**Background**

A supplier builds indexing and feeding stations for a large packaging-machine manufacturer, which reopens prices every year. Each station needs a closed-loop stepper motor with its driver and positioning controller, so that a missed step is corrected and does not spoil a batch. The supplier wants 6,000 sets a year.

**Goals**

- Holding torque 1.2 N m, top speed 3,000 rpm, and at least 0.25 N m left at that speed.
- 200 full steps a turn, as present programs expect, and position read in steps of 0.05° or finer.
- Stop a load of 2,500 g cm² from top speed without tripping.
- At least 24 axes on one RS-485 bus, with addresses set by hand.
- At least 16 isolated inputs and 6 outputs. An opened emergency-stop loop must cut the motor's current.
- A price of 140 euros a set, with room for 3% off each year.

**Constraints**

- Supply: 24 V DC, 120 W at most.
- Motor mounting: NEMA 23 face, 57.2 mm square, with M4 screws on a 47.14 mm square and a pilot of 38.1 x 1.6 mm.
- Shaft: 8 mm, standing out 20.6 mm, with a flat 15 mm long and 7.5 mm across. A belt may pull 54 N sideways at its tip.
- Behind the mounting face there is 100 mm. The lead's outlet may reach 55 mm from the shaft's axis.
- Driver: within 165 x 105 x 30 mm, sockets included. It mounts flat or on edge, on two existing M4 threads each way. These are 144 mm apart along its height; for flat mounting they are also 61.5 mm apart sideways.
- Set mass: 1.3 kg at most, without an extension cable.
- Air from 0 to 40 °C, inside a machine; protection IP20.

## Design

**What the station asks of the shaft**

Three cases size the motor: 1.2 N m at standstill, 0.25 N m at 3,000 rpm, and 54 N sideways at the shaft's tip. The first two never come together. The supply gives 24 V x 5 A = 120 W, while 1.2 N m at 3,000 rpm would be 377 W. If 94 W reaches the shaft, full torque lasts to 94 / 1.2 = 78 rad/s, about 750 rpm, and 94 / 314 = 0.3 N m is left at top speed.

**Direct drive, not a small motor with gears**

A smaller motor behind a 3:1 gear would need only 0.4 N m, but it would have to turn at 9,000 rpm. With the same tooth count its flux would alternate at 7,500 Hz. The gear also adds play and cost. A direct two-phase hybrid motor gives 200 steps a turn with 50 rotor teeth and runs at 50 x 50 = 2,500 Hz.

The stator is 66 sheets of 0.5 mm, 33 mm long, with eight poles of six teeth. The rotor has two 13 mm cores with a 3 mm neodymium ring between them. The sheets are electrical steel M400-50A, because plain mild steel carries larger eddy currents at 2,500 Hz. The two rotor cores must stand half a tooth pitch apart. Each sheet's key lies a quarter pitch off a tooth gap, so the same sheet, turned over, makes the second core. One stamping die serves both, which helps the price.

Each coil has 26 turns of 0.6 mm wire. Four in series make 4 x 0.148 = 0.59 ohm, so both phases at 3.5 A lose 2 x 3.5² x 0.59 = 14.5 W when cold. Holding torque is estimated at 1.25 N m, a thin margin.

**Keeping a 0.09 mm air gap**

The ground rotor is 34.82 mm in a honed 35 mm bore. A spigot on each end bell enters that bore. At h7 below 34.98 mm it may lie 0.0225 mm off centre. Add 0.03 mm between spigot and bearing seat and 0.005 mm in the seat: 0.0575 mm. The 0.0325 mm left must cover the bearing's own clearance, run-out and the tolerances of bore and rotor, which are not set yet.

The bells are die-cast A380 aluminium, because milling each from a block would waste most of the metal. Casting asks for draft and even walls, so a ring groove separates each bearing boss from its spigot. Only the working faces are turned.

**Side load and a fixed rotor position**

The two 608 bearings are 39.7 mm apart, and the shaft's tip is 27.1 mm ahead of the front one. That bearing carries 54 x 66.8 / 39.7 = 91 N and the rear one 37 N. With the spring's 60 N the front one's load counts as 0.56 x 91 + 2 x 60 = 171 N, and its 3.3 kN dynamic rating gives about 40,000 h at 3,000 rpm. The weakest shaft section is the 7.6 mm undercut at the front bearing's shoulder, at 37 x 37.2 / 43 = 32 MPa in bending and 1,200 / 86 = 14 MPa in torsion. Tripled for the notch, they combine to 120 MPa, against a fatigue strength of about 240 MPa.

A front seat closed by the bell's own wall would save a part. But a rearward push above the preload spring's 60 N would then shift the rotor and the encoder's disc. So a threaded steel retainer clamps the front outer ring against a shoulder, and the rear bearing slides under a shim and a wave spring.

The shaft is stainless 303. Ordinary steel through both cores would short-circuit the magnet.

**Reading 10,000 positions a turn**

A bought encoder unit would be quick to fit but dear. Instead a glass disc with 625 lines turns under a reflective sensor on a small board. A sensor that looks through the disc would need a lamp on the other side, one more part to align. Fourfold interpolation gives 2,500 cycles, or 10,000 counts. A chosen shim under the brass hub sets the 0.75 mm sensing gap. The encoder's base centres in the rear bell, and its dowels place the board.

**Speed from a 24 V supply**

With an inductance estimated at 2.5 mH or more, each phase has at least 2π x 2,500 x 0.0025 = 39 ohm at top speed. From 24 V that allows 0.6 A even before back-EMF; from 55 V, 1.4 A. The driver therefore has a boost stage to 55 V ahead of its two bridges.

Stopping the load returns energy. With about 280 g cm² for the rotor it is ½ x 0.000278 x 314² = 13.7 J. A chopper puts two 10 ohm resistors in series across the bridges above 60 V. Each takes 10 J a stop, 20 J together.

**A flat driver that cools through its back**

Ten MOSFETs at 0.4 W and a 1.5 W diode lose 5.5 W. They sit under the board and press a 1.5 mm silicone pad to 1.2 mm against an aluminium plate, so the driver is drawn without a fan. Its temperature in 40 °C air, with the heat of repeated stops and of the boost coil, which isn't modelled yet, must be worked out before release.

The plate is one leg of an extruded 6063 angle, and the other leg allows mounting on edge. A die-cast tray would need a costly tool. Bent sheet has an inside radius, and the cover's end walls run down to the plate only 0.3 mm from the flange. The extrusion's square corner leaves room for them.

The cover is moulded in PC-ABS. The 50-way signal socket stands 5 mm out of the front, so the cover cannot drop straight on. It is lowered 8 mm in front of its place and slid home, and its tabs enter the flange. Two screws hold it.

**One lead, and connections made in the motor**

A ring board joins the coils on sixteen pins, so only four winding leads come out. With eight encoder cores and a drain wire they form one shielded 9 mm cable with a 14-way plug. The rear cover and a separate hood, both glass-filled nylon, close round the cable, and ribs grip its jacket.

**Assembly and service**

1. Bond and hone the stator, fit the insulators, wind the coils and solder the ring board.
2. Glue the cores and magnet on the shaft, grind the rotor and press on the rear bearing. Stand the shaft on an anvil with the front bell loose on the core, and press the front bearing on by its inner ring. No pressing force then passes through the balls. Fit the retainer.
3. Lay spring and shim in the rear bell, add stator and rotor, and tighten four M3 tie screws. Magnetise the closed motor.
4. Fit the encoder, leads, cover and hood.
5. In the driver, fit standoffs, pad, board, cover and label.

The cover and encoder have their own screws, so both come off without opening the motor.

**Check against the brief**

- Holding torque: to be tested; estimate 1.25 N m.
- 3,000 rpm with 0.25 N m: to be tested; estimate 0.3 N m. The inductance must be measured, as a high value cuts this torque.
- Steps and reading: met, 200 steps and 0.036° against 0.05°.
- Stopping the load: 13.7 J against 20 J; to be tested.
- Bus: met, 16 switch positions x 2 with the DIP switch = 32 addresses for 24 axes; RS-485 carries 32 standard loads.
- Inputs and outputs: met, 20 and 8 against 16 and 6.
- Emergency stop: the loop shuts all four gate drivers down; to be tested.
- Supply: drawn for 24 V and 5 A; input power to be tested.
- Side load: met, 120 against 240 MPa at the shaft's notch, and 40,000 h for the worse bearing.
- Mountings and shaft: met; motor holes on 47.14 mm, pilot 38.1 x 1.6 mm; shaft 7.99 mm, 20.6 mm out, flat 15 mm long and 7.49 mm across; driver slots 144 and 61.5 mm apart.
- Motor room: met, 90.3 of 100 mm long, outlet at 49.8 of 55 mm.
- Driver room: met, 150 x 92.5 x 25.5 mm with the signal socket, in 165 x 105 x 30 mm.
- Mass: met, 1.15 kg by estimate, of 1.3 kg.
- IP20: met; the free openings at the lower end, 39.8 x 5.1 mm under the ports and 8.3 x 6.5 mm above the DIP switch, admit no 12 mm test finger.
- Air to 40 °C: missed. The winding is estimated at 128 °C in 50 °C air, close to its class B limit of 130 °C, and nothing senses its temperature. The small margin keeps the motor short but stays open, as does the missing sensor; if the test below fails, the stator must be longer or the insulation class F. Before release the windings need sensors that make the driver cut the current before 130 °C, and a test in 40 °C air must show that neither full holding torque nor the station's hardest indexing cycle, which adds iron loss, trips them. Their trip point, their wiring and the driver's circuit have still to be worked out. In 40 °C air the winding should already reach about 128 - 10 = 118 °C, which leaves 12 °C for the sensors' error and lag. Two sensors in series need two more wires, but the winding plug has no free way and the motor plug only one. A six-way winding header of the same pitch would be 17.4 mm long and would strike the terminal pins beside it, which stand 16.4 mm apart. The model has neither the sensors nor their cut-off in the driver. The driver's own heat is open too.
- Price: not costed; a costing at 6,000 sets a year must show 140 euros and 3% off each year. The shared rotor sheet, the built-in encoder and the extruded base serve it.

design.py (build123d, millimetres) builds the pieces and their assembly, and ends with product, the parts list, where each made piece names the folder of its shop programs. Its other words: bodies: what moves as one, the first standing still; joins: how the copies of a body hold; joints: a tree, each at 0 in the pose drawn; holds_by: the pair that keeps a setting, or hand, or load; cables: drawn only; order: each copy with the way it comes from, and how far; show: about six seconds of the product at work; stands: false if it is held, hung or bolted down; mounted: what a wall, door or bench holds; in_place: wound, tied or threaded where it sits; carries: the load of its use; yearly: how many are made in a year; spec: the ratings, loads, sizes and flows of such a product; drives: what moves each axis; tools: tool points with their payload; tolerances: datums, sizes and fits that matter, by piece. Part 1 of 2:

FILE: design.py
"""Closed-loop stepper set: a 56 mm two-phase hybrid motor with encoder, and its 24 V driver with positioning controller."""

import math
from functools import cache

from build123d import *


# ---- Motor. Its frame: z along the shaft from the flange face to the rear, y up. ----

# NEMA 23 flange, pilot and shaft
FRAME = 57.2
HALF = FRAME / 2
FLANGE_T = 5
FLANGE_R = 3
MOUNT_PITCH = 47.14
MOUNT_D = 5.1
PILOT_D = 38.1
PILOT_H = 1.6
RELIEF_D = 47
RELIEF_DEPTH = 0.2
SHAFT_D = 7.99
SHAFT_OUT = 20.6
FLAT_LENGTH = 15
FLAT_DEPTH = 0.5

# Body: a square with a groove at each corner, which clears a mounting screw's head and its M4 washer
GROOVE_AT = 19
GROOVE_R = 4.5
GROOVE_BEAD = 2.5
MOTOR_END = 56.3
COVER_END = 90.3
TIE_AT = (-16, 25.4)
TIE_HOLE = 3.2
TIE_NOTCH = 6.3
TIE_SEAT = 2.7
TIE_LENGTH = 50

# Stator: eight poles of six teeth. The pack is made up to its measured length, within half a sheet
SHEET = 0.5
STATOR_SHEETS = 66
STACK_START = 10.3
STACK = STATOR_SHEETS * SHEET
STACK_END = STACK_START + STACK
STACK_MIDDLE = STACK_START + STACK / 2
BORE = 35
POLES = 8
POLE_TEETH = 6
POLE_W = 5
SHOE_W = 11.7
SHOE_BACK = 19.6
YOKE_AT = 25.5
SLOT_R = 0.25
TOOTH_GAP = 1.3
STATOR_TOOTH_H = 1

# Rotor: two bonded cores round an axial magnet. Each sheet's key lies a quarter pitch off a tooth gap,
# so that the rear core, turned over, stands half a pitch from the front one
AIR_GAP = 0.09  # between a honed bore and a ground rotor
LAMINATION_STOCK = 0.05
ROTOR_D = BORE - 2 * AIR_GAP
TEETH = 50
TOOTH_PITCH = 360 / TEETH
ROTOR_TOOTH_H = 1.2
CORE_SHEETS = 26
CORE = CORE_SHEETS * SHEET
CORE_BORE = 11.05
KEY_W = 2.96
KEY_TIP = 4.5
KEY_R = 0.25
STACKING_D = 2
STACKING_AT = (7, 7)  # two holes on one diagonal take the stacking pins, and tell a core's faces apart
MAGNET_D = 32
MAGNET_BORE = 11.2
MAGNET_T = 3
ROTOR_START = STACK_MIDDLE - MAGNET_T / 2 - CORE

# Insulators and coils
LINER = 0.85
LINER_PLAY = 0.1
LINER_LENGTH = STACK / 2 - 0.2
LINER_LIP = 6.6
LINER_R = 0.5
BOBBIN_FLOOR = LINER
BOBBIN_H = 5.4
COIL_FROM = 20.7
COIL_TO = 24.4
COIL_INSIDE = 7.2
COIL_BUILD = 3.5
WIRE_D = 0.65
POST_AT = (22.2, 7.1)  # along a pole and beside it
POST_H = 3.2
TERMINALS = [(-8.2, 23.5), (8.2, 23.5)]
TERMINAL_W = 0.64  # square wire; its corners bite into the round hole
TERMINAL_CORNERS = TERMINAL_W * math.sqrt(2)
TERMINAL_LENGTH = 6.5
TERMINAL_HOLE = (0.8, 2.4)
BOARD_KEYS = [0, 180, 225]
BOARD_KEY = (24.7, 3, 0.8)  # from the axis, width and height

# Bearings 608. The front one is clamped between the bell's shoulder and the retainer; the rear one slides, under a spring
BEARING_BORE = 8
BEARING_D = 22
BEARING_W = 7
BEARING_SHOULDER = 12.5
BEARING_SEAT = 22.01
OUTER_SHOULDER = 19
JOURNAL_D = 8.005  # k5
FRONT_BEARING = 3
FRONT_SHOULDER = FRONT_BEARING + BEARING_W
REAR_BEARING = STACK_END - 0.6
SHIM = (21.9, 16)  # DIN 988
SHIM_T = 0.2  # chosen to suit the stator's length
WAVE_T = 0.35
WAVE_TURNS = 3
WAVE_H = 1.8
WAVE_OD = 21.8
WAVE_ID = 16
SEAT_FLOOR = REAR_BEARING + BEARING_W + SHIM_T + WAVE_H

# Retainer, M23 x 0.75
RETAINER_D = 23
RETAINER_PITCH = 0.75
THREAD_RELIEF = (23.2, 1.2)
RETAINER_BORE = 9
RETAINER_BOSS = (18.4, 0.8, 0.5)  # diameter, height and chamfer
RETAINER_RECESS = 0.5
RETAINER_PINS = 13.8
RETAINER_PIN_HOLE = (2, 2)

# Shaft inside the motor
SEAT_D = 11
KEYWAY = (3, 1.2, 1)  # width, depth and corner radius
UNDERCUT_W = 1
UNDERCUT = 0.2
TAIL_D = 7.9
STUB_D = 5.99
STUB_FLAT = 5.5
STUB_ROUND = 1.3

# End bells as cast and turned
STOCK = 0.5
CAST_DRAFT = 1
CORE_DRAFT = 2
CAST_R = 0.8
BELL_WALL = 3
FRONT_WALL = 3.7
POCKET_AT = 26.3
POCKET_R = 3
BOSS_R = 13.3
RING_R = 15.7
HUB_GROOVE = 7
SPIGOT_D = 34.98
SPIGOT_H = 1
SPIGOT_RELIEF = 0.3
LEAD_IN = 0.3
REGISTER_D = 53.7
REGISTER_END = MOTOR_END + 1
REAR_BORE = 16
REAR_RELIEF = (10.8, 15.4, 3.5)
LEAD_NOTCH = (6.9, 19.2, 49)  # half its width, its floor and its start
BELL_BOSS_D = 6.4
BELL_BOSS_H = 2.5
EARTH_AT = (13, 18.5)
LUG_T = 0.6
LUG_REACH = 5
LUG_ANGLE = -40
EARTH_WASHER = (7, 3.2, 0.5)

# Junction board
JUNCTION_Z = STACK_END + BOBBIN_H
JUNCTION_T = 1
JUNCTION_AT = 25.3
JUNCTION_BORE = 38
LEAD_HOLE = 1
WINDING_HEADER_AT = (0, 22.2)
WINDING_HEADER = (12.4, 5, 7)
WINDING_PINS = [(2.5 * (k - 1.5), 0) for k in range(4)]

# Encoder
ENCODER_D = 36
ENCODER_FLAT = 16.5
ENCODER_EARS = [(-21.5, 0), (21.5, 0)]
ENCODER_EAR_W = 6.6
ENCODER_BASE_H = 12
ENCODER_CAP_H = 6.5
ENCODER_PILOT = (15.9, 13, 1.5)
KEY_SLOT = (4.2, 3)
ENCODER_DOWELS = [(-18.1, 1.5), (18.1, 1.5)]  # off the centre line, so that the board fits one way only
DOWEL_D = 1.5
DOWEL_PLAY = 0.05
DOWEL_OUT = 0.7
BOARD_T = 1.6
ENCODER_BOARD_Z = REGISTER_END + ENCODER_BASE_H
ENCODER_CAP_Z = ENCODER_BOARD_Z + BOARD_T
ENCODER_HEADER_AT = (0, 11.5)
ENCODER_HEADER = (13.5, 6, 3.7)
ENCODER_PINS = [(1.5 * (k - 3.5), 0) for k in range(8)]
STUB_Z = 59.3
GAP_SHIM = (12, 6.1, 0.5)  # DIN 988, chosen to set the disc 0.75 from its sensor
HUB_Z = STUB_Z + GAP_SHIM[2]
HUB_D = 13
HUB_BORE = 6
HUB_BODY = 5.5
HUB_FLANGE = (16, 1.5)
HUB_SPIGOT = (9, 1)
SET_SCREW_Z = 2.8
SET_SCREW_LENGTH = 4
DISC_D = 20
DISC_LINES = 625  # the sensor interpolates them fourfold, to 2500 cycles a turn
TRACK_R = 7.95  # 318 lines an inch
SENSOR_H = 1.05
DISC_T = 0.7
DISC_Z = HUB_Z + HUB_BODY + HUB_FLANGE[1]
SHAFT_END = DISC_Z + DISC_T

# Rear cover and cable hood
WALL = 1.6
DRAFT = 0.5
MOULD_R = 0.5
M3_CLEAR = 3.4
STEP_Z = 84.8
STEP_R = 8
COVER_BOSS_D = 6
HOOD_HALF = 12.5
HOOD_TOP = 44.8
HOOD_R = 3.3
HOOD_FRONT = 45
HOOD_BROW = (37, 56)
HOOD_NAPE = 82.5
HOOD_KNEE = 31.5
HOOD_EDGE = 1
HOOD_JOG = (31.5, 37)
CABLE_Z = 71.4
CABLE_D = 9
COLLAR_D = 12.6
COLLAR_H = 5
GRIP_RIB = 0.3
SCOOP_AT = (5.2, 38.4)
SCOOP_R = 3
SCOOP_END = 60
HOOD_SCREWS = [(-8.7, 41.2), (8.7, 41.2)]
HOOD_BOSS_R = 2.8
HOOD_SCREW_LENGTH = 20
HOOD_CLEAR = 2.9
HOOD_PILOT = (2.05, 9.8)

# ---- Driver. Its frame: x from the front to the rear, y up, z from the back of the base plate. ----

DRIVER_AT = (-72, -6, 0)
DRIVER_L = 150
DRIVER_W = 87.5
DRIVER_H = 25.5
BASE_T = 2.5
BASE_R = 3
FLANGE_X = DRIVER_W - BASE_T
SLOT_W = 4.4
SLOT_IN = 3
PLATE_SLOTS = [(11.5, SLOT_IN), (73, DRIVER_L - SLOT_IN)]
FLANGE_SLOT_Z = 14.5
FLANGE_EAR = 16.5
FLANGE_CUT = 23.3

CASE_END = 8
CASE_WALL = 2
CASE_R = 6.5
CASE_EDGE = 1.5
CASE_DRAFT = 1
CASE_BACK = FLANGE_X - 0.3
CASE_LIP = 18
CASE_SCREWS = [(6.2, 15), (6.2, DRIVER_L - 15)]
CASE_BOSS_R = 4.8
CASE_WELL_D = 6.8
TAB_Y = 9.2  # tabs that hook the cover into the flange
TAB_SLOT = (2, 8, 12)
TAB_PLAY = (0.3, 0.5)
TAB_TAPER = (1.2, 0.4, 1.2)  # its length, and what it takes off each side of the tab's thickness and height
CASE_SLIDE = 8  # the cover is lowered this far in front of its place, and slid home over the sockets
VENT_W = 2
VENT_FIRST = 14.5
VENT_PITCH = 4
VENTS = 17
VENT_REACH = 5.5
VENT_FOOT = 17
LABEL = (72, 115.4, 4)
LABEL_X = 46
LABEL_T = 0.2

# Board, its supports and the power stage
STANDOFF_D = 4.2
BOARD_Z = 6
BOARD_TOP = BOARD_Z + BOARD_T
BOARD_X = (2.4, 84.2)
BOARD_END = 10.5
BOARD_R = 4.2
BOARD_HOLE = 3.2
BOARD_SCREWS = [(22, 33), (22, 90), (80, 15), (80, 90), (80, 135)]
LEG_X = [36, 47, 58, 69]
HIGH_SIDE_Y = 122
LOW_SIDE_Y = 110.5
TO_252 = (6.5, 6.1, 2.3)
SMC = (5.9, 6.9, 2.3)
# Each of these lies on the thermal pad: x, y, and the angle of its tab or cathode from +y
BOOST_MOSFET = (57, 133.5, -90)
BOOST_DIODE = (70, 132, -90)
BRAKE_MOSFET = (74, 97.4, 180)
BRAKE_RESISTORS = [(68.5, 89, 90), (68.5, 81, 90)]
PAD = (47, 61, 1.5)
PAD_R = 2
PAD_AT = (54, 107)
PIN_TAIL = 1.4

# Sockets of the Mini-Fit Jr. kind, 4.2 pitch
FIT_PITCH = 4.2
FIT_CELL = 3.7
FIT_BODY = (12.8, 10)
FIT_ROWS = (13.9, 19.4)
FIT_HOLE = 1.8
FIT_PEG = (6.6, 3)  # from the mouth, and its hole
POWER_Y = 126.5
MOTOR_SOCKET_Y = 108.2
MOTOR_WAYS = 7
LATCH_WINDOW = (6.2, 22.2)

# 50-way MDR socket, 1.27 pitch
MDR_Y = 61.2
MDR_PITCH = 1.27
MDR_FLANGE = (52.6, 9.4, 2.4)
MDR_SHELL = (34.8, 6.4, 5)
MDR_SCREWS = 46.5
MDR_LATCHES = 40
MDR_FOOT = (11, 6, 2.5)
MDR_LOCKS = [(7.5, -MDR_SCREWS / 2), (7.5, MDR_SCREWS / 2)]
MDR_LOCK_HOLE = 2.8
MDR_PINS = [(7.5 + 1.905 * (k % 2 + 2 * row), MDR_PITCH * (k - 12)) for row in range(2) for k in range(25)]

# Address switch and lamps
SWITCH_AT = (2.2, 25.2)
SWITCH = (7, 9.8, 9.8)
DIAL_D = 4.6
SWITCH_PINS = [(x, y) for x in (3, 5.54) for y in (-2.54, 0, 2.54)]
FRONT_LAMPS = [21.8, 27.7, 33.6]
LAMP_WINDOW = (3, 1.8)

# Lower end: two RJ45 bus ports, DIP switch and bus lamps
BUS_X = [33, 49]
BUS_Y = CASE_END  # the mouths are flush with the cover, so that a finger reaches the plugs' latches
JACK = (15.2, 17.8, 13.2)
JACK_PINS = [(1.27 * (k - 3.5), 14 + 2.54 * (k % 2) - 1.27) for k in range(8)]
JACK_PEGS = [(side * 11.43 / 2, JACK_PINS[0][1] - 6.35) for side in (-1, 1)]
JACK_PEG_HOLE = 3.2
DIP_X = 61
DIP = (6.6, 10.8, 7)
DIP_PINS = [(-1.27, 2), (1.27, 2), (1.27, 9.62), (-1.27, 9.62)]
END_LAMPS = [68, 73]
WINDOW_PLAY = 0.3

PLUG_AT = (-108, 106, 0)
PLUG_BODY = (10, 9.6)
LEAD_WAY = [([6, 94, 104], [0.1, 0.95, 0.3]), ([0, 119, 108], [-0.6, 0.8, 0.05]), ([-27, 134, 110], [-1, 0.15, 0]), ([-78, 137, 110], [-1, 0, 0]),
            ([PLUG_AT[0], 137, 80], [0, 0, -1]), ([PLUG_AT[0], 137, 36], [0, 0, -1])]

LOW = (Align.CENTER, Align.CENTER, Align.MIN)
HIGH = (Align.CENTER, Align.CENTER, Align.MAX)


# ---- Shared sketches and features ----


def turned(point, angle):
    """The point (x, y), turned about the origin."""
    c, s = math.cos(math.radians(angle)), math.sin(math.radians(angle))
    return (point[0] * c - point[1] * s, point[0] * s + point[1] * c)


def slope(angle):
    return math.tan(math.radians(angle))


TIE_POINTS = [turned(TIE_AT, 90 * k) for k in range(4)]
COVER_POINTS = [(-x, y) for x, y in TIE_POINTS]


def drafted(sketch, start, end, angle, radius=0):
    """The sketch laid at z = start and drawn to z = end, narrowing by the draft angle; the radius rounds that end."""
    way = (0, 0, math.copysign(1, end - start))
    with BuildPart() as part:
        extrude(sketch, abs(end - start), dir=way)
        draft(part.faces() - part.faces().filter_by(Plane.XY), Plane(origin=(0, 0, 0), z_dir=way), angle)
        if radius:
            fillet(part.edges().group_by(Axis((0, 0, 0), way))[-1], radius)
    return part.part.moved(Location((0, 0, start)))


def outline(points, plane=Plane.XY):
    """A closed outline through (u, v) or (u, v, corner radius)."""
    with BuildSketch(plane) as sketch:
        with BuildLine():
            Polyline([p[:2] for p in points], close=True)
        make_face()
        for u, v, radius in (p for p in points if len(p) > 2):
            fillet(sketch.vertices().sort_by_distance((u, v, 0))[0], radius)
    return sketch.sketch


def rectangle(u0, u1, v0, v1, radius=0):
    corners = [(u0, v0), (u1, v0), (u1, v1), (u0, v1)]
    return outline([(*c, radius) if radius else c for c in corners])


def disc(d, at=(0, 0)):
    with BuildSketch() as sketch:
        with Locations(at):
            Circle(d / 2)
    return sketch.sketch


def block(x0, x1, y0, y1, z0, z1):
    return Solid.make_box(x1 - x0, y1 - y0, z1 - z0, Plane(origin=(x0, y0, z0)))


def body_corners(inset=0):
    """The motor's section, with a rounded groove at each corner."""
    half, groove = HALF - inset, GROOVE_AT - inset
    quarter = [(half, groove, GROOVE_BEAD - inset), (groove, groove, GROOVE_R + inset), (groove, half, GROOVE_BEAD - inset)]
    return [(*turned(p, 90 * k), p[2]) for k in range(4) for p in quarter]


def octagon(flat, radius=0):
    corners = [turned((flat, flat * slope(180 / POLES)), 360 / POLES * k) for k in range(POLES)]
    return outline([(*c, radius) if radius else c for c in corners])


# ---- End bells ----


def bell_hub(depth):
    """Half section of a bell's bearing boss and spigot ring as cast, from the seat face (z = 0) down into a pocket of that depth."""
    lean, top = slope(CORE_DRAFT), SPIGOT_H + STOCK
    ring, floor = SPIGOT_D / 2 + STOCK, top - HUB_GROOVE
    return [(0, top), (BOSS_R, top), (BOSS_R + HUB_GROOVE * lean, floor, CAST_R), (RING_R - HUB_GROOVE * lean, floor, CAST_R), (RING_R, top), (ring, top),
            (ring + (top + depth) * lean, -depth, CAST_R), (ring + 2 * CAST_R + 1, -depth), (ring + 2 * CAST_R + 1, -depth - 1), (0, -depth - 1)]


def bell_pocket(depth):
    """The room for the end turns, round the hub, from the seat face (z = 0) down."""
    return drafted(octagon(POCKET_AT, POCKET_R), STOCK, -depth, CORE_DRAFT, CAST_R)


def spigot_cut():
    """Half section of what the lathe takes off a bell's inner side, with the seat face at z = 0."""
    r, out = SPIGOT_D / 2, FRAME
    return [(0, 3), (0, SPIGOT_H), (r - LEAD_IN, SPIGOT_H), (r, SPIGOT_H - LEAD_IN), (r, -SPIGOT_RELIEF), (r + 2, -SPIGOT_RELIEF), (r + 2, 0), (out, 0), (out, 3)]


def tie_notches():
    """Open pockets that sink the tie screws' heads below the flange face."""
    x, y = TIE_AT
    with BuildSketch() as plan:
        with Locations((x, y + TIE_NOTCH / 2)):
            SlotCenterToCenter(TIE_NOTCH, TIE_NOTCH, rotation=90)
    notch = drafted(plan.sketch, -STOCK, TIE_SEAT, CORE_DRAFT)
    return [notch.rotate(Axis.Z, 90 * k) for k in range(4)]


def front_bell_casting():
    depth, lean = STACK_START - FRONT_WALL, slope(CORE_DRAFT)
    seat = Plane.XZ.shift_origin((0, 0, STACK_START))
    nose, core, neck, step = -PILOT_H - STOCK, BEARING_D / 2 - STOCK, OUTER_SHOULDER / 2 - STOCK, FRONT_SHOULDER - STOCK
    with BuildPart() as bell:
        add(drafted(rectangle(-HALF, HALF, -HALF, HALF, FLANGE_R), -STOCK, FLANGE_T, CAST_DRAFT))
        add(drafted(outline(body_corners()), -STOCK, STACK_START + STOCK, CAST_DRAFT))
        # The relief round the pilot stays as cast, so that only the outer land bears
        add(drafted(disc(RELIEF_D + 0.5), -STOCK, RELIEF_DEPTH, 20), mode=Mode.SUBTRACT)
        add(drafted(disc(PILOT_D + 2 * STOCK), RELIEF_DEPTH, nose, CORE_DRAFT))
        with Locations((0, 0, STACK_START)):
            add(bell_pocket(depth), mode=Mode.SUBTRACT)
        revolve(outline(bell_hub(depth), seat), Axis.Z)
        revolve(outline([(0, nose), (core + (step - nose) * lean, nose), (core, step), (neck, step), (neck + 5 * lean, step + 5), (0, step + 5)], Plane.XZ), Axis.Z, mode=Mode.SUBTRACT)
        add(tie_notches(), mode=Mode.SUBTRACT)
    return bell.part


def make_front_bell():
    pilot, seat, face, inner = PILOT_D / 2, BEARING_SEAT / 2, -PILOT_H, STACK_START + SPIGOT_H
    thread, relief, mouth, shoulder = RETAINER_D / 2, THREAD_RELIEF[0] / 2, FRONT_BEARING + THREAD_RELIEF[1], OUTER_SHOULDER / 2
    with BuildPart() as bell:
        add(front_bell_casting())
        # Flange face and pilot
        revolve(outline([(0, -3), (0, face), (pilot - LEAD_IN, face), (pilot, face + LEAD_IN), (pilot, RELIEF_DEPTH), (pilot + 2, RELIEF_DEPTH), (pilot + 2, 0), (FRAME, 0), (FRAME, -3)], Plane.XZ),
                Axis.Z, mode=Mode.SUBTRACT)
        revolve(outline(spigot_cut(), Plane.XZ.shift_origin((0, 0, STACK_START))), Axis.Z, mode=Mode.SUBTRACT)
        # From the front: the retainer's thread, its relief, the bearing seat and the shoulder
        revolve(outline([(0, face), (thread + LEAD_IN, face), (thread, face + LEAD_IN), (thread, FRONT_BEARING), (relief, FRONT_BEARING), (relief, mouth), (seat + LEAD_IN, mouth), (seat, mouth + LEAD_IN),
                         (seat, FRONT_SHOULDER), (shoulder, FRONT_SHOULDER), (shoulder, inner), (0, inner)], Plane.XZ), Axis.Z, mode=Mode.SUBTRACT)
        with GridLocations(MOUNT_PITCH, MOUNT_PITCH, 2, 2):
            Hole(MOUNT_D / 2)
        with Locations(TIE_POINTS):
            Hole(TIE_HOLE / 2)
    return bell.part


def rear_bell_casting():
    """Its seat face is z = 0 and looks toward +z; the back lies at -z."""
    length, back = MOTOR_END - STACK_END, STACK_END - REGISTER_END
    depth, floor, lean = -back - BELL_WALL, STACK_END - SEAT_FLOOR + STOCK, slope(CORE_DRAFT)
    seat, bore, (near, far, deep) = BEARING_D / 2 - STOCK, REAR_BORE / 2 - STOCK, REAR_RELIEF
    with BuildPart() as bell:
        add(drafted(outline(body_corners()), STOCK, -length - STOCK, CAST_DRAFT))
        add(drafted(disc(REGISTER_D + 2 * STOCK), -length - STOCK, back - STOCK, CORE_DRAFT))
        add(bell_pocket(depth), mode=Mode.SUBTRACT)
        revolve(outline(bell_hub(depth), Plane.XZ), Axis.Z)
        for x, y in [*ENCODER_EARS, EARTH_AT]:
            add(drafted(disc(BELL_BOSS_D, (-x, y)), -depth - 1, -depth + BELL_BOSS_H, CORE_DRAFT))
        revolve(outline([(0, 2), (seat + 0.1, 2), (seat + 0.1 - (2 - floor) * lean, floor), (bore, floor), (bore + 0.25, back - STOCK), (0, back - STOCK)], Plane.XZ), Axis.Z, mode=Mode.SUBTRACT)
        revolve(outline([(near, back - STOCK), (near + 0.3, back + deep, CAST_R), (far - 0.3, back + deep, CAST_R), (far, back - STOCK)], Plane.XZ), Axis.Z, mode=Mode.SUBTRACT)
        add(lead_notch(), mode=Mode.SUBTRACT)
    return bell.part


def lead_notch():
    """The way for the winding plug through the rear bell's back and top."""
    half, low, start = LEAD_NOTCH
    return drafted(rectangle(-half - 0.3, half + 0.3, low - 0.3, HALF + 3, 1.5), STACK_END - REGISTER_END - STOCK, STACK_END - start, CORE_DRAFT, CAST_R)


def make_rear_bell():
    length, back, floor = MOTOR_END - STACK_END, STACK_END - REGISTER_END, STACK_END - SEAT_FLOOR
    seat, bore, register = BEARING_SEAT / 2, REAR_BORE / 2, REGISTER_D / 2
    with BuildPart() as bell:
        add(rear_bell_casting())
        revolve(outline(spigot_cut(), Plane.XZ), Axis.Z, mode=Mode.SUBTRACT)
        # Bearing seat, and the bore that centres the encoder
        revolve(outline([(0, SPIGOT_H), (seat + LEAD_IN, SPIGOT_H), (seat, SPIGOT_H - LEAD_IN), (seat, floor), (bore, floor), (bore, back + LEAD_IN), (bore + LEAD_IN, back), (0, back)], Plane.XZ),
                Axis.Z, mode=Mode.SUBTRACT)
        # Register for the rear cover
        revolve(outline([(0, back), (register - LEAD_IN, back), (register, back + LEAD_IN), (register, -length), (FRAME, -length), (FRAME, back - 2), (0, back - 2)], Plane.XZ), Axis.Z, mode=Mode.SUBTRACT)
        # M3 threads: tie screws from the front; cover, encoder and earth screws from the back
        with Locations([(-x, y) for x, y in [*TIE_POINTS, *COVER_POINTS, *ENCODER_EARS, EARTH_AT]]):
            Hole(1.5)
    return bell.part


def make_bearing_retainer():
    """Tightened with a pin spanner; its rim clamps the front bearing's outer ring against the bell's shoulder."""
    boss, height, edge = RETAINER_BOSS
    with BuildPart() as ring:
        Cylinder(RETAINER_D / 2, FRONT_BEARING, align=LOW)
        chamfer(ring.edges().filter_by(GeomType.CIRCLE), LEAD_IN)
        Cylinder(boss / 2, height, align=HIGH)
        chamfer(ring.edges().group_by(Axis.Z)[0], edge)
        Hole(RETAINER_BORE / 2)
        with Locations((0, 0, FRONT_BEARING)):
            Cylinder(OUTER_SHOULDER / 2, RETAINER_RECESS, align=HIGH, mode=Mode.SUBTRACT)
        with Locations((0, 0, -height)), GridLocations(RETAINER_PINS, 0, 2, 1):
            Cylinder(RETAINER_PIN_HOLE[0] / 2, RETAINER_PIN_HOLE[1], align=LOW, mode=Mode.SUBTRACT)
    return ring.part


# ---- Stator ----


def slot_corners(inset, lip):
    """One winding slot, between the pole on +x and the next, from shoe tip to shoe tip."""
    back, side, yoke = SHOE_BACK + inset, POLE_W / 2 + inset, YOKE_AT - inset
    near = [(back, lip), (back, side), (yoke, side)]
    return [*near, (yoke, yoke * slope(180 / POLES)), *[turned((r, -w), 360 / POLES) for r, w in near[::-1]]]


def stator_slot():
    """A winding slot with its mouth, which opens into the bore."""
    mouth = (BORE / 2 - 2, SHOE_W / 2)
    return [mouth, *[(*corner, SLOT_R) for corner in slot_corners(0, SHOE_W / 2)], turned((mouth[0], -mouth[1]), 360 / POLES)]


def make_stator_lamination():
    with BuildPart() as sheet:
        with BuildSketch():
            add(outline(body_corners()))
            Circle(BORE / 2, mode=Mode.SUBTRACT)
            with PolarLocations(0, POLES):
                add(outline(stator_slot()), mode=Mode.SUBTRACT)
                with PolarLocations(BORE / 2, POLE_TEETH - 1, -TOOTH_PITCH * (POLE_TEETH - 2) / 2, TOOTH_PITCH * (POLE_TEETH - 1)):
                    SlotOverall(2 * STATOR_TOOTH_H, TOOTH_GAP, mode=Mode.SUBTRACT)
            with Locations(TIE_POINTS):
                Circle(TIE_HOLE / 2, mode=Mode.SUBTRACT)
        extrude(amount=SHEET)
    return sheet.part


def slot_corner(back, top):
    """The wedge between two coils in a slot's outer corner, out to back along their poles, and from the liner's end up to z = top."""
    (front, side), lean = POST_AT, slope(180 / POLES)
    near = [(front, side), (back, side)]
    return drafted(outline([(front, front * lean), *near, (back, back * lean), *[turned((r, -w), 360 / POLES) for r, w in near[::-1]]]), -LINER_LENGTH, top, DRAFT)


def winding_room():
    """The inside of one slot liner with its mouth, which narrows toward the middle of the stack; a terminal post overhangs its outer corner."""
    first, *bends, last = slot_corners(LINER_PLAY + LINER - BOBBIN_H * slope(DRAFT), LINER_LIP)
    corners = [first, *[(*bend, LINER_R) for bend in bends], last]
    mouth = (SHOE_BACK - 1.5, LINER_LIP)
    return drafted(outline([mouth, *corners, turned((mouth[0], -mouth[1]), 360 / POLES)]), BOBBIN_H, -LINER_LENGTH, DRAFT) - slot_corner(YOKE_AT + 1, POST_H)


def terminal_holes():
    d, depth = TERMINAL_HOLE
    with BuildPart() as holes:
        with Locations((0, 0, POST_H)), PolarLocations(0, POLES), Locations(TERMINALS):
            Cylinder(d / 2, depth, align=HIGH)
    return holes.part


def make_insulator():
    """Eight slot liners below z = 0, which is the end of the stack; above it a bobbin for the end turns, with terminal posts, and keys for the junction board."""
    inner, outer, (key, key_w, key_h) = SHOE_BACK + LINER_PLAY, YOKE_AT - LINER_PLAY, BOARD_KEY
    first, *bends, last = slot_corners(LINER_PLAY, LINER_LIP + 0.5)
    liner = drafted(outline([first, *[(*bend, SLOT_R + 0.1) for bend in bends], last]), 0, -LINER_LENGTH, DRAFT)
    with BuildPart() as insulator:
        add(drafted(octagon(outer + 0.1), 0, BOBBIN_H, DRAFT))
        with PolarLocations(0, POLES):
            add(liner)
        add(drafted(octagon(SHOE_BACK), BOBBIN_H, 0, DRAFT), mode=Mode.SUBTRACT)
        with PolarLocations(0, POLES):
            add(drafted(rectangle(inner + LINER + 0.05, outer - LINER - 0.05, -POLE_W, POLE_W), BOBBIN_H, BOBBIN_FLOOR, DRAFT), mode=Mode.SUBTRACT)
            add(winding_room(), mode=Mode.SUBTRACT)
            add(slot_corner(outer - LINER - LINER_LENGTH * slope(DRAFT), 0), mode=Mode.SUBTRACT)
        add(terminal_holes(), mode=Mode.SUBTRACT)
        add([drafted(rectangle(key, outer, -key_w / 2, key_w / 2), BOBBIN_H, BOBBIN_H + key_h, DRAFT).rotate(Axis.Z, angle) for angle in BOARD_KEYS])
    return insulator.part


def make_terminal_pin():
    with BuildPart() as pin:
        Box(TERMINAL_W, TERMINAL_W, TERMINAL_LENGTH, align=LOW)
        chamfer(pin.edges().filter_by(Plane.XY), 0.2)
    return pin.part


def make_coil():
    """26 turns of 0.6 mm enamelled wire round the top pole, each end wrapped twice round its terminal pin. Every second coil of a phase is wound the other way."""
    length, wrap, (x, y) = STACK + 2 * BOBBIN_FLOOR, STACK / 2 + POST_H + 0.1, TERMINALS[1]
    with BuildPart() as coil:
        with BuildSketch(Plane.XZ.offset(-COIL_TO)):
            RectangleRounded(COIL_INSIDE + 2 * COIL_BUILD, length + 2 * COIL_BUILD, COIL_BUILD + 0.2)
            RectangleRounded(COIL_INSIDE, length, 0.2, mode=Mode.SUBTRACT)
        extrude(amount=COIL_TO - COIL_FROM)
        fillet(coil.edges().filter_by(Plane.XZ), WIRE_D / 2)
        with Locations((0, y, wrap + WIRE_D)):
            Cylinder(WIRE_D / 2, 2 * x, rotation=(0, 90, 0))
        with Locations((0, 0, wrap)), Locations(TERMINALS):
            Cylinder(TERMINAL_CORNERS / 2 + WIRE_D, 2 * WIRE_D, align=LOW)
            Cylinder(TERMINAL_CORNERS / 2 + 0.02, 2 * WIRE_D, align=LOW, mode=Mode.SUBTRACT)
    return coil.part


def make_junction_board():
    key, key_w, _ = BOARD_KEY
    with BuildPart() as board:
        with BuildSketch():
            add(octagon(JUNCTION_AT, POCKET_R))
            Circle(JUNCTION_BORE / 2, mode=Mode.SUBTRACT)
            add([rectangle(key - 0.25, HALF, -key_w / 2 - 0.2, key_w / 2 + 0.2, 0.5).rotate(Axis.Z, angle) for angle in BOARD_KEYS], mode=Mode.SUBTRACT)
            with PolarLocations(0, POLES), Locations(TERMINALS):
                Circle(LEAD_HOLE / 2, mode=Mode.SUBTRACT)
            with Locations(WINDING_HEADER_AT), Locations(WINDING_PINS):
                Circle(0.5, mode=Mode.SUBTRACT)
        extrude(amount=JUNCTION_T)
    return board.part


# ---- Rotor ----


def shaft_profile(stock=0):
    """Half section from the tip to the encoder's end, without the undercuts; stock lies on the ground diameters."""
    out, journal, collar, seat = SHAFT_D / 2 + stock, JOURNAL_D / 2 + stock, BEARING_SHOULDER / 2, SEAT_D / 2
    tail, stub, rear = TAIL_D / 2, STUB_D / 2, REAR_BEARING
    return [(out - 0.5 - stock, -SHAFT_OUT), (out, -SHAFT_OUT + 0.5 + stock), (out, FRONT_BEARING - 0.5), (journal, FRONT_BEARING), (journal, FRONT_SHOULDER),
            (collar - LEAD_IN, FRONT_SHOULDER), (collar, FRONT_SHOULDER + LEAD_IN), (collar, ROTOR_START), (seat, ROTOR_START), (seat, rear - LEAD_IN), (seat - LEAD_IN, rear),
            (journal, rear), (journal, rear + BEARING_W), (tail, rear + BEARING_W + 0.5), (tail, STUB_Z - LEAD_IN), (tail - LEAD_IN, STUB_Z),
            (stub, STUB_Z), (stub, SHAFT_END - LEAD_IN), (stub - LEAD_IN, SHAFT_END)]


# The undercuts at the front bearing's shoulder, the collar and the rear bearing's shoulder: diameter and start
UNDERCUTS = [(BEARING_BORE - 2 * UNDERCUT, FRONT_SHOULDER - UNDERCUT_W), (SEAT_D - 2 * UNDERCUT, ROTOR_START), (BEARING_BORE - 2 * UNDERCUT, REAR_BEARING)]


def make_shaft():
    flat, stub_flat, (width, depth, corner) = SHAFT_D / 2 - FLAT_DEPTH, STUB_FLAT - STUB_D / 2, KEYWAY
    with BuildPart() as shaft:
        with BuildSketch(Plane.XZ):
            add(outline([(0, -SHAFT_OUT), *shaft_profile(), (0, SHAFT_END)]))
            add([rectangle(d / 2, SEAT_D, z, z + UNDERCUT_W) for d, z in UNDERCUTS], mode=Mode.SUBTRACT)
        revolve(axis=Axis.Z)
        add(block(-5, 5, flat, 5, -SHAFT_OUT, FLAT_LENGTH - SHAFT_OUT), mode=Mode.SUBTRACT)
        add(block(-5, 5, stub_flat, 5, STUB_Z + STUB_ROUND, SHAFT_END), mode=Mode.SUBTRACT)
        # The keyway runs out in the collar, so that the first sheet lies flat against it
        with BuildSketch(Plane.XZ.offset(depth - SEAT_D / 2)):
            add(rectangle(-width / 2, width / 2, ROTOR_START - corner, REAR_BEARING + 2 * corner, corner))
        extrude(amount=-SEAT_D, mode=Mode.SUBTRACT)
    return shaft.part


GAP_ANGLES = [90 + TOOTH_PITCH * (k + 1 / 4) for k in range(TEETH)]
STACKING_HOLES = [STACKING_AT, turned(STACKING_AT, 180)]


def core_bore():
    """A rotor sheet's bore, with its key toward +y."""
    with BuildSketch() as bore:
        Circle(CORE_BORE / 2)
        add(rectangle(-KEY_W / 2, KEY_W / 2, KEY_TIP, CORE_BORE), mode=Mode.SUBTRACT)
        fillet(bore.vertices().filter_by(lambda v: abs(v.X) < KEY_W), KEY_R)
    return bore.sketch


def make_rotor_lamination():
    with BuildPart() as sheet:
        with BuildSketch():
            Circle(ROTOR_D / 2)
            add(core_bore(), mode=Mode.SUBTRACT)
            with Locations(STACKING_HOLES):
                Circle(STACKING_D / 2, mode=Mode.SUBTRACT)
            with PolarLocations(ROTOR_D / 2, TEETH, GAP_ANGLES[0]):
                SlotOverall(2 * ROTOR_TOOTH_H, TOOTH_GAP, mode=Mode.SUBTRACT)
        extrude(amount=SHEET)
    return sheet.part


def ring(outside, inside, height, edge=0):
    with BuildPart() as part:
        Cylinder(outside / 2, height, align=LOW)
        Hole(inside / 2)
        if edge:
            chamfer(part.edges().filter_by(GeomType.CIRCLE), edge)
    return part.part


def make_magnet():
    return ring(MAGNET_D, MAGNET_BORE, MAGNET_T, 0.2)


def raceway(r):
    middle = BEARING_W / 2
    return [(r, 0), (r, middle - 0.6), (r - 0.4, middle - 0.6), (r - 0.4, middle + 0.6), (r, middle + 0.6), (r, BEARING_W)]


def make_bearing_inner():
    bore = BEARING_BORE / 2
    with BuildPart() as inner:
        revolve(outline([*raceway(BEARING_SHOULDER / 2), (bore + LEAD_IN, BEARING_W), (bore, BEARING_W - LEAD_IN), (bore, LEAD_IN), (bore + LEAD_IN, 0)], Plane.XZ), Axis.Z)
    return inner.part


def make_bearing_outer():
    rim = BEARING_D / 2
    with BuildPart() as outer:
        revolve(outline([*raceway(BEARING_SHOULDER / 2 + 0.04), (rim - LEAD_IN, BEARING_W), (rim, BEARING_W - LEAD_IN), (rim, LEAD_IN), (rim - LEAD_IN, 0)], Plane.XZ), Axis.Z)
    return outer.part


def make_shim():
    return ring(*SHIM, SHIM_T)


def make_wave_washer():
    """A crest-to-crest spring of three waves a turn, pressed from 2.9 to the fitted height."""
    sink = 0.05
    pitch = (WAVE_H - sink) / WAVE_TURNS
    rise = (pitch + sink - WAVE_T) / 2
    rims = [Edge.make_spline([Vector(*turned((d / 2, 0), a), rise * (1 + math.cos(math.radians(3 * a)))) for a in range(0, 360, 15)], periodic=True) for d in (WAVE_ID, WAVE_OD)]
    turn = Solid.extrude(Face.make_surface_from_curves(*rims), (0, 0, WAVE_T))
    with BuildPart() as washer:
        with Locations([Location((0, 0, k * pitch), 60 * k) for k in range(WAVE_TURNS)]):
            add(turn)
    return washer.part


# ---- Encoder ----


def encoder_plan(inset=0, ears=False):
    """Round, with a flat on the side of the socket."""
    with BuildSketch() as plan:
        Circle(ENCODER_D / 2 - inset)
        with Locations((0, ENCODER_FLAT - inset)):
            Rectangle(ENCODER_D, 5, align=(Align.CENTER, Align.MIN), mode=Mode.SUBTRACT)
        if ears:
            SlotCenterToCenter(2 * ENCODER_EARS[1][0], ENCODER_EAR_W)
        fillet(plan.vertices().filter_by(lambda v: abs(v.X) < ENCODER_D / 2 + 1), 1.5)
    return plan.sketch


def encoder_base_hollows():
    """The disc's room, the shaft's hole, the screw holes, and a slot that lets a key reach the hub's set screw."""
    _, bore, pilot_h = ENCODER_PILOT
    width, floor = KEY_SLOT
    return [drafted(encoder_plan(WALL), ENCODER_BASE_H, WALL, 1, MOULD_R), drafted(disc(bore + 0.1), WALL, -pilot_h, 1),
            drafted(rectangle(-width / 2, width / 2, HUB_D, ENCODER_D), ENCODER_BASE_H, floor, 2),
            *[drafted(disc(M3_CLEAR + 0.1, ear), ENCODER_BASE_H, 0, 0.6) for ear in ENCODER_EARS]]


def make_encoder_base():
    pilot, _, pilot_h = ENCODER_PILOT
    with BuildPart() as base:
        add(drafted(encoder_plan(ears=True), ENCODER_BASE_H, 0, 1))
        Cylinder(pilot / 2, pilot_h, align=HIGH)
        chamfer(base.edges().group_by(Axis.Z)[0], LEAD_IN)
        add(encoder_base_hollows(), mode=Mode.SUBTRACT)
        # Two dowels carry the pilot's centring on to the board and the cap
        with Locations((0, 0, ENCODER_BASE_H)), Locations(ENCODER_DOWELS):
            Cylinder(DOWEL_D / 2, BOARD_T + DOWEL_OUT, align=LOW)
        chamfer(base.edges().group_by(Axis.Z)[-1], LEAD_IN)
    return base.part


def encoder_cap_hollows():
    """The room over the board, the gate for the socket, and the holes for screws and dowels."""
    half = ENCODER_HEADER[0] / 2 + 0.5
    return [drafted(encoder_plan(WALL), 0, ENCODER_CAP_H - WALL, 1, MOULD_R), drafted(rectangle(-half, half, ENCODER_HEADER_AT[1], ENCODER_D), 0, ENCODER_HEADER[2] + 0.5, 3),
            *[drafted(disc(M3_CLEAR, ear), 0, WALL, 1) for ear in ENCODER_EARS], *[drafted(disc(DOWEL_D + 0.2, at), 0, DOWEL_OUT + 0.2, 1) for at in ENCODER_DOWELS]]


def make_encoder_cap():
    with BuildPart() as cap:
        add(drafted(encoder_plan(0.2), 0, ENCODER_CAP_H, 1, 2 * MOULD_R))
        add(drafted(encoder_plan(ears=True), 0, WALL, 1))
        add(encoder_cap_hollows(), mode=Mode.SUBTRACT)
    return cap.part


def make_encoder_board():
    with BuildPart() as board:
        with BuildSketch():
            add(encoder_plan(ears=True))
            with Locations(ENCODER_EARS):
                Circle(BOARD_HOLE / 2, mode=Mode.SUBTRACT)
            with Locations(ENCODER_DOWELS):
                Circle((DOWEL_D + DOWEL_PLAY) / 2, mode=Mode.SUBTRACT)
            with Locations(ENCODER_HEADER_AT), Locations(ENCODER_PINS):
                Circle(0.35, mode=Mode.SUBTRACT)
        extrude(amount=BOARD_T)
    return board.part


def hub_profile():
    flange, spigot = HUB_BODY + HUB_FLANGE[1], HUB_BODY + HUB_FLANGE[1] + HUB_SPIGOT[1]
    return [(HUB_D / 2 - LEAD_IN, 0), (HUB_D / 2, LEAD_IN), (HUB_D / 2, HUB_BODY), (HUB_FLANGE[0] / 2, HUB_BODY), (HUB_FLANGE[0] / 2, flange),
            (HUB_SPIGOT[0] / 2, flange), (HUB_SPIGOT[0] / 2, spigot - LEAD_IN), (HUB_SPIGOT[0] / 2 - LEAD_IN, spigot)]


def make_encoder_hub():
    profile, bore = hub_profile(), HUB_BORE / 2
    with BuildPart() as hub:
        revolve(outline([(bore, LEAD_IN), (bore + LEAD_IN, 0), *profile, (bore, profile[-1][1])], Plane.XZ), Axis.Z)
        with Locations(Location((0, 0, SET_SCREW_Z), (-90, 0, 0))):
            Cylinder(1.5, HUB_D, align=LOW, mode=Mode.SUBTRACT)
    return hub.part


def make_gap_shim():
    return ring(*GAP_SHIM)


def make_code_disc():
    return ring(DISC_D, HUB_SPIGOT[0] + 0.2, DISC_T)


# ---- Rear cover and cable hood, both in the motor's frame ----


def across(points):
    """A prism across the hood through side-view points (y, z)."""
    with BuildPart() as prism:
        extrude(outline(points, Plane.YZ), FRAME, both=True)
    return prism.part


def hood_section(inset, foot):
    half, top = HOOD_HALF - inset, HOOD_TOP - inset
    return outline([(-half, foot), (half, foot), (half, top, HOOD_R - inset), (-half, top, HOOD_R - inset)])


def before_seam():
    """All that lies in front of the jogged seam between hood and cover."""
    low, high = HOOD_JOG
    return across([(-FRAME, MOTOR_END), (low, MOTOR_END), (high, CABLE_Z), (FRAME + 20, CABLE_Z), (FRAME + 20, 0), (-FRAME, 0)])


def collar():
    """The split collar round the cable, which stands on the hood along y."""
    r, top = COLLAR_D / 2, HOOD_TOP + COLLAR_H
    with BuildPart() as part:
        revolve(outline([(0, HOOD_TOP - 1), (r + 1, HOOD_TOP - 1), (r + 1, HOOD_TOP - 0.3), (r - 0.3, HOOD_TOP + 0.8, 1), (r, HOOD_TOP + 2, 2), (r, top, 1), (0, top + 0.3)]), Axis.Y)
    return part.part.moved(Location((0, 0, CABLE_Z)))


def cable_bore():
    """The collar's bore, with three ribs that bite into the jacket."""
    r = CABLE_D / 2 + 0.1
    ribs = [p for k in range(3) for y in [HOOD_TOP - 0.6 + 1.6 * k] for p in ((r, y - 0.5), (r - 0.1 - GRIP_RIB, y), (r, y + 0.5))]
    with BuildPart() as part:
        revolve(outline([(0, HOOD_JOG[1]), (r, HOOD_JOG[1] + 0.5), *ribs, (r, HOOD_TOP + COLLAR_H + 1), (0, HOOD_TOP + COLLAR_H + 1)]), Axis.Y)
    return part.part.moved(Location((0, 0, CABLE_Z)))


@cache
def cover_body(inset=0):
    """The rear cover's outside, or with an inset its room."""
    step = HOOD_HALF - inset
    lean = (COVER_END - HOOD_NAPE) / (HOOD_TOP - HOOD_KNEE)
    nape = HOOD_NAPE - inset * math.hypot(1, lean)
    with BuildPart() as body:
        add(drafted(outline(body_corners(inset)), MOTOR_END, COVER_END - inset, DRAFT))
        with PolarLocations(0, 4):
            add(drafted(outline([(step - 0.4, step - 0.4, STEP_R + inset), (FRAME, step - 0.4), (FRAME, FRAME), (step - 0.4, FRAME)]), COVER_END, STEP_Z - inset, 1), mode=Mode.SUBTRACT)
        add(drafted(hood_section(inset + 0.15, HALF - 4), MOTOR_END, COVER_END - inset, DRAFT))
        add(across([(GROOVE_AT, nape + lean * (HOOD_TOP - GROOVE_AT)), (FRAME, nape - lean * (FRAME - HOOD_TOP)), (FRAME, COVER_END + 10)]), mode=Mode.SUBTRACT)
        if not inset:
            nape_face = body.faces().filter_by(lambda face: face.normal_at().Y > 0.3 and face.normal_at().Z > 0.3)
            fillet(nape_face.edges().filter_by(lambda edge: edge.center().Y > HOOD_KNEE + 1), HOOD_EDGE)
    return body.part


def hood_boss(side, start, end):
    """A screw boss that fills one upper corner of the hood."""
    x, y = HOOD_SCREWS[1]
    near, far, top = side * (x - HOOD_BOSS_R), side * (HOOD_HALF - WALL / 2), HOOD_TOP - WALL / 2
    return drafted(outline([(near, y - HOOD_BOSS_R, HOOD_BOSS_R - 0.3), (far, y - HOOD_BOSS_R), (far, top, HOOD_R - WALL / 2), (near, top)]), start, end, DRAFT)


def cover_screw_holes(z):
    """One half of the four through holes, from the end at z to their waist."""
    return [drafted(disc(M3_CLEAR + 0.2, point), z, (MOTOR_END + STEP_Z) / 2, 0.6) for point in COVER_POINTS]


def hood_pilot_holes():
    """The hood's screws form their own thread in these."""
    return [drafted(disc(HOOD_PILOT[0], point), CABLE_Z, CABLE_Z + HOOD_PILOT[1], DRAFT) for point in HOOD_SCREWS]


def make_rear_cover():
    with BuildPart() as cover:
        add(cover_body())
        add(cover_body(WALL), mode=Mode.SUBTRACT)
        for point in COVER_POINTS:
            add(drafted(disc(COVER_BOSS_D - 0.2, point), STEP_Z - WALL / 2, MOTOR_END, DRAFT) & cover_body(WALL / 4))
        for side in (-1, 1):
            add(hood_boss(side, COVER_END - WALL, CABLE_Z) & cover_body(WALL / 2))
        add(collar())
        add(before_seam(), mode=Mode.SUBTRACT)
        add(cable_bore(), mode=Mode.SUBTRACT)
        add([*cover_screw_holes(MOTOR_END), *cover_screw_holes(STEP_Z), *hood_pilot_holes()], mode=Mode.SUBTRACT)
    return cover.part


def hood_body(inset=0):
    """The hood's outside, or with an inset its room."""
    brow, crown = HOOD_BROW
    lean = inset / math.cos(math.atan2(crown - HOOD_FRONT, HOOD_TOP - brow))
    x, y = SCOOP_AT[0] - inset, SCOOP_AT[1] - inset
    with BuildPart() as body:
        add(drafted(hood_section(inset, HALF - 0.1 - 2 * inset), CABLE_Z, HOOD_FRONT + inset, DRAFT))
        add(across([(brow - 3, HOOD_FRONT + lean - 3 * (crown - HOOD_FRONT) / (HOOD_TOP - brow)), (HOOD_TOP, crown + lean), (FRAME, crown + lean), (FRAME, 0), (brow - 3, 0)]), mode=Mode.SUBTRACT)
        for side in (-1, 1):
            add(drafted(outline([(side * x, y, SCOOP_R + inset), (side * HALF, y), (side * HALF, FRAME), (side * x, FRAME)]), HOOD_FRONT, SCOOP_END + inset, DRAFT), mode=Mode.SUBTRACT)
        if not inset:
            brow_faces = body.faces().filter_by(lambda face: face.normal_at().Z < -0.5 and face.center().Z < crown)
            fillet(brow_faces.edges().filter_by(lambda edge: edge.center().Y > HALF + 1), HOOD_EDGE)
    return body.part


def hood_screw_holes():
    return [drafted(disc(HOOD_CLEAR, point), CABLE_Z, SCOOP_END, DRAFT) for point in HOOD_SCREWS]


def make_cable_hood():
    with BuildPart() as hood:
        add(hood_body())
        add(hood_body(WALL), mode=Mode.SUBTRACT)
        for side in (-1, 1):
            add(hood_boss(side, SCOOP_END + WALL / 2, CABLE_Z))
        add(collar())
        add(before_seam(), mode=Mode.INTERSECT)
        add(cable_bore(), mode=Mode.SUBTRACT)
        add(hood_screw_holes(), mode=Mode.SUBTRACT)
    return hood.part


# ---- Driver ----


def base_section():
    """The extruded angle, as (x, z)."""
    return [(0, 0), (DRIVER_W, 0), (DRIVER_W, DRIVER_H), (FLANGE_X, DRIVER_H), (FLANGE_X, BASE_T), (0, BASE_T)]

def make_driver_base():
    ends = [(SLOT_IN, -1), (DRIVER_L - SLOT_IN, 1)]
    with BuildPart() as base:
        extrude(outline(base_section(), Plane.XZ), DRIVER_L, dir=(0, 1, 0))
        fillet(base.edges().filter_by(Axis.Z).group_by(Axis.X)[0] + base.edges().filter_by(Axis.X).group_by(Axis.Z)[-1], BASE_R)
        # Mounting slots for M4, to fix the driver flat or on edge
        with BuildSketch():
            with Locations([(x, y + way * SLOT_IN) for (x, y), (_, way) in zip(PLATE_SLOTS, ends)]):
                SlotCenterToCenter(2 * SLOT_IN, SLOT_W, rotation=90)
            with Locations(CASE_SCREWS + BOARD_SCREWS):
                Circle(STANDOFF_D / 2)
        extrude(amount=BASE_T, mode=Mode.SUBTRACT)
        with BuildSketch(Plane.YZ.offset(FLANGE_X)):
            with Locations([(y + way * SLOT_IN, FLANGE_SLOT_Z) for y, way in ends]):
                SlotCenterToCenter(2 * SLOT_IN, SLOT_W)
            with Locations((TAB_Y, TAB_SLOT[2]), (DRIVER_L - TAB_Y, TAB_SLOT[2])):
                SlotOverall(TAB_SLOT[1], TAB_SLOT[0], rotation=90)
            # The flange is cut down where the cover's lip lies over it
            with Locations((DRIVER_L / 2, FLANGE_CUT)):
                RectangleRounded(DRIVER_L - 2 * FLANGE_EAR, 10, 2, align=(Align.CENTER, Align.MIN))
        extrude(amount=BASE_T, mode=Mode.SUBTRACT)
    return base.part


def case_body(inset=0):
    """The driver cover's outside, or with an inset its room; both run on past the open rear."""
    low, high, radius = CASE_END + inset, DRIVER_L - CASE_END - inset, CASE_R - inset
    with BuildPart() as body:
        add(drafted(outline([(inset, low, radius), (DRIVER_W + 5, low), (DRIVER_W + 5, high), (inset, high, radius)]), BASE_T, DRIVER_H - inset, CASE_DRAFT))
        fillet(body.edges().group_by(Axis.Z)[-1].sort_by(Axis.X)[:-1], max(CASE_EDGE - inset, MOULD_R))
    return body.part


def front_windows():
    """(y0, y1, z0, z1) of each opening in the cover's front."""
    foot, fit_top, (latch, latch_top) = BOARD_TOP - WINDOW_PLAY, BOARD_TOP + FIT_BODY[1] + WINDOW_PLAY, LATCH_WINDOW
    mdr, switch = MDR_FLANGE[0] / 2 + WINDOW_PLAY, SWITCH[1] / 2 + WINDOW_PLAY
    return [(MOTOR_SOCKET_Y - fit_width(MOTOR_WAYS) / 2 - WINDOW_PLAY, POWER_Y + latch / 2, foot, fit_top),
            *[(y - latch / 2, y + latch / 2, foot, latch_top) for y in (POWER_Y, MOTOR_SOCKET_Y)],
            (MDR_Y - mdr, MDR_Y + mdr, foot, BOARD_TOP + MDR_FLANGE[1] + WINDOW_PLAY),
            (SWITCH_AT[1] - switch, SWITCH_AT[1] + switch, foot, fit_top),
            *[(y - LAMP_WINDOW[0] / 2, y + LAMP_WINDOW[0] / 2, BOARD_Z - LAMP_WINDOW[1], BOARD_Z) for y in FRONT_LAMPS]]


def end_windows():
    """(x0, x1, z0, z1) of each opening in the cover's lower end. The ports' is open to the rim, and the DIP switch lies in the room that it leaves for sliding."""
    jack = JACK[0] / 2 + WINDOW_PLAY
    return [(BUS_X[0] - jack, BUS_X[1] + jack + CASE_SLIDE, BASE_T, BOARD_TOP + JACK[2] + WINDOW_PLAY),
            *[(x - LAMP_WINDOW[0] / 2, x + LAMP_WINDOW[0] / 2, BOARD_Z - LAMP_WINDOW[1], BOARD_Z) for x in END_LAMPS]]


def case_vents():
    """Slots over the whole upper edge, and two at each end of the lower one."""
    xs = [VENT_FIRST + VENT_PITCH * k for k in range(VENTS)]
    vent = drafted(rectangle(-VENT_W / 2, VENT_W / 2, -VENT_REACH, VENT_REACH), DRIVER_H, VENT_FOOT, CASE_DRAFT)
    return [vent.moved(Location(at)) for at in [(x, DRIVER_L - CASE_END) for x in xs] + [(x, CASE_END) for x in xs[:2] + xs[-2:]]]


def case_wells():
    """The sunk seats of the cover's two screws."""
    with BuildPart() as wells:
        for point in CASE_SCREWS:
            add(drafted(disc(CASE_WELL_D, point), DRIVER_H, BOARD_TOP + CASE_WALL, CASE_DRAFT, 0.3))
        with Locations([(*point, BOARD_TOP) for point in CASE_SCREWS]):
            Cylinder(M3_CLEAR / 2, CASE_WALL, align=LOW)
    return wells.part


def case_tab():
    """A tab whose tapered end finds its slot in the flange."""
    (thick, high, middle), (length, thinner, lower), tip = TAB_SLOT, TAB_TAPER, DRIVER_W - 0.2
    thick, high = thick - 2 * TAB_PLAY[0], high - 2 * TAB_PLAY[1]
    with BuildPart() as tab:
        for x, taper in ((CASE_BACK - 1, 0), (tip - length, 0), (tip, 2)):
            with BuildSketch(Plane.YZ.offset(x)):
                with Locations((TAB_Y, middle)):
                    Rectangle(thick - taper * thinner, high - taper * lower)
        loft(ruled=True)
    return tab.part


def make_driver_cover():
    ceiling, (x, y) = DRIVER_H - CASE_WALL, CASE_SCREWS[0]
    middle = Plane.XZ.offset(-DRIVER_L / 2)
    wall, tab = CASE_WALL / 2, case_tab()
    boss = drafted(outline([(wall, CASE_END + wall, CASE_R - wall), (x + CASE_BOSS_R, CASE_END + wall), (x + CASE_BOSS_R, y + CASE_BOSS_R, CASE_BOSS_R - 0.3), (wall, y + CASE_BOSS_R)]),
                   ceiling + wall, BOARD_TOP, DRAFT)
    with BuildPart() as cover:
        add(case_body())
        add(case_body(CASE_WALL), mode=Mode.SUBTRACT)
        add(block(CASE_BACK, DRIVER_W + 6, 0, DRIVER_L, 0, DRIVER_H + 1), mode=Mode.SUBTRACT)
        add(block(CASE_BACK, DRIVER_W, CASE_LIP, DRIVER_L - CASE_LIP, ceiling, DRIVER_H))
        add([boss, boss.mirror(middle), tab, tab.mirror(middle)])
        add(case_wells(), mode=Mode.SUBTRACT)
        add(case_vents(), mode=Mode.SUBTRACT)
        add([block(-1, CASE_WALL + 1, *window) for window in front_windows()], mode=Mode.SUBTRACT)
        add([block(x0, x1, CASE_END - 1, CASE_END + CASE_WALL + 1, z0, z1) for x0, x1, z0, z1 in end_windows()], mode=Mode.SUBTRACT)
        with BuildSketch(Plane.XY.offset(DRIVER_H)):
            with Locations((LABEL_X, DRIVER_L / 2)):
                RectangleRounded(LABEL[0] + 0.4, LABEL[1] + 0.4, LABEL[2] + 0.2)
        extrude(amount=-LABEL_T, mode=Mode.SUBTRACT)
    return cover.part


def make_label():
    with BuildPart() as label:
        with BuildSketch():
            RectangleRounded(*LABEL)
        extrude(amount=LABEL_T)
    return label.part


def make_thermal_pad():
    """Drawn at its free thickness; the transistors press a fifth into it."""
    with BuildPart() as pad:
        with BuildSketch():
            RectangleRounded(PAD[0], PAD[1], PAD_R)
        extrude(amount=PAD[2])
    return pad.part


def fit_width(ways):
    return FIT_PITCH * ways + 1.2


def fit_pins(ways):
    """Pins in the order of their numbers: the row next to the board first, each from below."""
    return [(x, FIT_PITCH * (k - (ways - 1) / 2)) for x in FIT_ROWS for k in range(ways)]


def fit_pegs(ways):
    """One peg under each end of the housing."""
    return [(FIT_PEG[0], y) for y in sorted({fit_pins(ways)[k][1] for k in (0, -1)})]


# Each through-hole part on the driver's board: its place, its pins and their holes
SOCKETS = {"power": ((0, POWER_Y), fit_pins(1), FIT_HOLE), "motor": ((0, MOTOR_SOCKET_Y), fit_pins(MOTOR_WAYS), FIT_HOLE), "signal": ((0, MDR_Y), MDR_PINS, 0.7),
           "address": (SWITCH_AT, SWITCH_PINS, 0.8), "bus in": ((BUS_X[0], BUS_Y), JACK_PINS, 0.8), "bus out": ((BUS_X[1], BUS_Y), JACK_PINS, 0.8),
           "dip": ((DIP_X, BOARD_END), DIP_PINS, 0.8)}
# The pegs and board locks that take the plugs' force off the pins, and their holes
PEGS = {"power": (fit_pegs(1), FIT_PEG[1]), "motor": (fit_pegs(MOTOR_WAYS), FIT_PEG[1]), "signal": (MDR_LOCKS, MDR_LOCK_HOLE),
        "bus in": (JACK_PEGS, JACK_PEG_HOLE), "bus out": (JACK_PEGS, JACK_PEG_HOLE)}


def driver_board_corners():
    (front, rear), low, high = BOARD_X, BOARD_END, DRIVER_L - BOARD_END
    return [(front, low, BOARD_R), (rear, low, 1), (rear, high, 1), (front, high, BOARD_R)]


def make_driver_board():
    with BuildPart() as board:
        with BuildSketch():
            add(outline(driver_board_corners()))
            with Locations(CASE_SCREWS + BOARD_SCREWS):
                Circle(BOARD_HOLE / 2, mode=Mode.SUBTRACT)
            for place, pins, hole in [*SOCKETS.values(), *((SOCKETS[name][0], *pegs) for name, pegs in PEGS.items())]:
                with Locations(place), Locations(pins):
                    Circle(hole / 2, mode=Mode.SUBTRACT)
        extrude(amount=BOARD_T)
    return board.part


# ---- Bought electric parts; each stands on its board at z = 0 ----


def solder_pins(pins, d, board, top=0.5):
    return [Solid.make_cylinder(d / 2, top + board + PIN_TAIL, Plane(origin=(x, y, -board - PIN_TAIL))) for x, y in pins]
